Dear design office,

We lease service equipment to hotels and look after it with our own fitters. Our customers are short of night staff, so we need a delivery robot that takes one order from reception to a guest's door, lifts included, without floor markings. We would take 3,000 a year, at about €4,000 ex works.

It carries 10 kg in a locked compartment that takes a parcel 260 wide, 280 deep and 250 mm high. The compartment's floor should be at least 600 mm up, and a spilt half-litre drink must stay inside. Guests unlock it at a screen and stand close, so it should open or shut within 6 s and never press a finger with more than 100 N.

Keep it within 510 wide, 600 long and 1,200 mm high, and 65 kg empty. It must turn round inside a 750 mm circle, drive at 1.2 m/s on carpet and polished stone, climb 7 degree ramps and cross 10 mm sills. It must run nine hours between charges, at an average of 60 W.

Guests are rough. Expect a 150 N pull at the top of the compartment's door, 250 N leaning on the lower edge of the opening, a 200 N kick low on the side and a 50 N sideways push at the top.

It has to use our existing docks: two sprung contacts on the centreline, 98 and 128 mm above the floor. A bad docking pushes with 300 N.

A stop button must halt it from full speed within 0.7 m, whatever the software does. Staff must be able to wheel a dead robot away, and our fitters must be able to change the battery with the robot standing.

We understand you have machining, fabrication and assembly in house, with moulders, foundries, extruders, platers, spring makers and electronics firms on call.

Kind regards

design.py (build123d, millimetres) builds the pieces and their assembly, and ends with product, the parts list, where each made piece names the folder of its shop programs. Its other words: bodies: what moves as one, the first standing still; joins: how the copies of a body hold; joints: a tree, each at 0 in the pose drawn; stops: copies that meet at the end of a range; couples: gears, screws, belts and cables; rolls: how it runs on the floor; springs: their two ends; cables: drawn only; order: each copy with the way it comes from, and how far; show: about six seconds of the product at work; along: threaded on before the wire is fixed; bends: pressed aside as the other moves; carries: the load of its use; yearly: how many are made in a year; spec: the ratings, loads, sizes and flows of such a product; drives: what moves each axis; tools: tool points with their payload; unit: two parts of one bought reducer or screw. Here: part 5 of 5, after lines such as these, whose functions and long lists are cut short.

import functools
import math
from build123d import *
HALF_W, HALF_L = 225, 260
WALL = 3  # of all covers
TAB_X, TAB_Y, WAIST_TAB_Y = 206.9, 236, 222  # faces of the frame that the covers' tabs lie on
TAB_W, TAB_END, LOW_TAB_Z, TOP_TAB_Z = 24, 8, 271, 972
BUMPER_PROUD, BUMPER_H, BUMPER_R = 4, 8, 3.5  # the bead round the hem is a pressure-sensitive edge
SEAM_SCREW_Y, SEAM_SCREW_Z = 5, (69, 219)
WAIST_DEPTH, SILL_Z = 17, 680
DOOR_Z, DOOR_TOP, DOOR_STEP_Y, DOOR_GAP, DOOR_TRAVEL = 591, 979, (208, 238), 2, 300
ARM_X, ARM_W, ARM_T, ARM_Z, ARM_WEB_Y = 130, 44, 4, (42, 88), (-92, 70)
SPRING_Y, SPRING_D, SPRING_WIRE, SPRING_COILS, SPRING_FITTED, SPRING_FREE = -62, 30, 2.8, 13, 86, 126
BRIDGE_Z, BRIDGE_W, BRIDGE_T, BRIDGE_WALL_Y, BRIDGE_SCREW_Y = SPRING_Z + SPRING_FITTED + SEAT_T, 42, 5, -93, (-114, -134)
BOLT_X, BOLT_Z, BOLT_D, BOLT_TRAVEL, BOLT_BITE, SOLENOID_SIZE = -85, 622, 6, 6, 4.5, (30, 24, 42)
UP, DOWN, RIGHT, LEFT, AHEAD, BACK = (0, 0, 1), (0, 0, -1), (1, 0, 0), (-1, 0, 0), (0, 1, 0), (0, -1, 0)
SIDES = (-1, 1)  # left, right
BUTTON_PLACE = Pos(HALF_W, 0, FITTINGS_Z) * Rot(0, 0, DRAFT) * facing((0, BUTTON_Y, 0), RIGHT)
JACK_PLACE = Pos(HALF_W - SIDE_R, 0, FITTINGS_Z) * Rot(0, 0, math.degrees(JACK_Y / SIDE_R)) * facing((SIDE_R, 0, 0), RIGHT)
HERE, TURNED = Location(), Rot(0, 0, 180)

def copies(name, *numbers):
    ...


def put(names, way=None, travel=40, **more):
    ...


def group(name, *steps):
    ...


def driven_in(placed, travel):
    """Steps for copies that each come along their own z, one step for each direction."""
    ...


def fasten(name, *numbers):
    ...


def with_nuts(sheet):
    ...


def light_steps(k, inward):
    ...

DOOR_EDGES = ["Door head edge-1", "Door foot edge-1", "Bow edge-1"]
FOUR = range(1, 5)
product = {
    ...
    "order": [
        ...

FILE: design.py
        group("door drive", *with_nuts("Bulkhead-1"), put(copies("Rail dowel", 1, 2), BACK, 12),
              put(["Rail-2", "Carriage-2"], BACK), *fasten("Rail", 7, 8, 9, 10, 11), put(["Rail-1", "Carriage-1"], BACK),
              put(copies("Rail screw", 6, 12), BACK, 20, aside={name: [0, 0, -60] for name in copies("Carriage", 1, 2)}),
              put(copies("Limit sensor", 1, 2), BACK), *fasten("Limit"), put(["Solenoid-1", "Door bolt-1"], AHEAD), *fasten("Solenoid"), put("Door buffer-1", UP),
              put("@lead screw", path=[[0, -3, 0], [0, 0, 60], [0, -60, 0]], aside={"Door bolt-1": [0, BOLT_TRAVEL, 0]}), *fasten("Carriage"), *fasten("Lower housing"),
              *fasten("Rail", 1, 2, 3, 4, 5),  # the yoke is run down, and draws the left rail parallel as each screw is tightened
              put("@top bearing", UP), *fasten("Top bracket"),
              put("@door motor", UP), *fasten("Motor plate"), put("Spacer sleeve-1", DOWN), put(copies("Pulley", 1, 2), DOWN),
              put(copies("Set screw", 1, 2), BACK, 10), put("Belt-1", in_place="wound")),  # slipped over the flanges with the motor slid in
        group("left frame", *with_nuts("Left frame-1")), group("right frame", *with_nuts("Right frame-1")),
        group("shelf", *with_nuts("Shelf-1"), put("Liner pad-1", UP)),
        group("tower", put("@door drive"), put("@left frame", LEFT), put("@right frame", RIGHT), *fasten("Bulkhead"), put("@shelf", AHEAD, 350), *fasten("Shelf"), put("Cable duct-1", AHEAD)),
        put("@tower", UP, 60),
        *[put(copies("Frame foot screw", k, k + 1, k + 2), path=[[0, 0, 10], [40 * s, 0, 0]]) for k, s in zip((1, 4), SIDES)],
        group("top deck", *with_nuts("Top deck-1"), put(["Top grommet-1", "Display computer-1", "Bay camera-1"], UP),
              *fasten("Display computer"), *fasten("Bay camera"), put("Depth camera-1", (0, 1, -1)), *fasten("Camera")),
        put("@top deck", UP), *fasten("Frame head"),
        put("Bay liner-1", BACK, 430), *fasten("Liner"), put("Spill tray-1", path=[[0, 0, 10], [0, -420, 0]]),
        group("cap", put("Cap-1"), put(copies("Cap insert", *FOUR), DOWN), put(copies("Antenna", 1, 2), DOWN), put("Service socket-1", RIGHT), *fasten("Service socket"),
              put(["Screen glass-1", "Display-1"], UP)),
        put("@cap", UP, 80), *[put(copies("Cap screw", k, k + 1), path=[[0, 0, -40], [0, 80 * s, 0]]) for k, s in zip((1, 3), SIDES)],
        group("waist", put("Waist panel-1"), put(["Sill seal-1", *copies("Cable clip", 1, 2, 3)], AHEAD)), put("@waist", BACK, 90), *fasten("Waist foot"), *fasten("Waist head"), put("Brush strip-1", BACK),
        group("door", put("Door-1"), put(copies("Door insert", *range(1, 7)), AHEAD), put(copies("Door carrier", 1, 2), AHEAD), *fasten("Door"),
              put("Door bow-1", AHEAD, 100), *fasten("Bow end"), *fasten("Bow"), put(DOOR_EDGES, AHEAD, 100)),
        put("@door", path=[[0, 0, -6], [0, -100, 0]]), *fasten("Yoke"),
        # Each panel is slid up under the cap and screwed at its foot
        *[put(f"Side panel-{k}", turn={"at": [s * TAB_X, 0, TOP_TAB_Z + TAB_END], "axis": [0, -s, 0], "angle": 1.3}, path=[[0, 0, -20], [40 * s, 0, 0]]) for k, s in enumerate(SIDES, 1)],
        *fasten("Side foot"), put("Front panel-1", path=[[0, 0, -20], [0, 100, 0]]), *fasten("Front foot"),
        group("front skirt", put("Front skirt-1"), *light_steps(1, BACK), put(["Middle grille-1", *copies("Corner grille", 1, 2)], BACK), put(copies("Sonar", 1, 2, 3), BACK),
              put("Bumper edge-1", AHEAD, 280)),
        group("rear skirt", put("Rear skirt-1"), *light_steps(2, AHEAD), put("Middle grille-2", AHEAD), put("Sonar-4", AHEAD), put("Bumper edge-2", BACK, 280),
              put(["Stop body-1", "Stop head-1"], BACK, 60), put("Stop nut-1", AHEAD), put("Stop contacts-1", AHEAD),
              *driven_in([("Power button-1", TURNED * BUTTON_PLACE), ("Charging socket-1", TURNED * JACK_PLACE)], 20),
              *driven_in([(name, TURNED * p * Rot(180, 0, 0)) for name, p in (("Power button nut-1", BUTTON_PLACE), ("Charging socket nut-1", JACK_PLACE))], 20)),
        put("Battery-1", BACK, 460), put("Battery end pad-2", BACK), put("Battery stop-2", path=[[0, -4, 0], [0, 0, 42], [0, -70, 0]]), *fasten("Battery stop", 3, 4),
        put("@front skirt", AHEAD, 280), put("@rear skirt", BACK, 280), *fasten("Seam"),
        *fasten("Slit"),  # along the slit, with a driver 250 long
        put("Switch flap-1", BACK, 50),
    ],
    "show": [
        {"light": True, "seconds": 0.3},
        {"move": {"roll": 500}, "seconds": 2},
        {"move": {"bolt": BOLT_TRAVEL}, "seconds": 0.2},
        {"move": {"door": DOOR_TRAVEL}, "seconds": 3.4},
        {"move": {"door": 0}, "seconds": 3.4},
        {"move": {"bolt": 0}, "seconds": 0.2},
        {"move": {"roll": 800}, "seconds": 1.6},
    ],
    "spec": {
        "size": [2 * (HALF_W + BUMPER_PROUD), 2 * (HALF_L + BUMPER_PROUD), 1061],
        "grams": 50000,
        "volts": 48, "watts": 60, "run_hours": 9,  # watts: the mean over a day's errands
        "loads": [{"on": "Door-1", "newtons": 150, "way": BACK, "at": [0, -HALF_L, DOOR_TOP]},  # a guest's pull, with the other hand on the cap
                  {"on": "Seam bar-2", "newtons": 200, "way": LEFT, "at": [HALF_W - WALL, 0, SEAM_SCREW_Z[0]]},  # a kick
                  {"on": "Spring bridge-2", "newtons": 400, "way": UP, "at": [ARM_X, SPRING_Y, BRIDGE_Z]},  # a sill at full load
                  {"on": "Waist panel-1", "newtons": 250, "way": DOWN, "at": [100, -205, SILL_Z]},  # a hand that leans on the sill
                  {"on": "Charging contact-2", "newtons": 300, "way": BACK},  # a hard docking
                  {"on": "Stop body-1", "newtons": 200, "way": AHEAD}],
    },
}
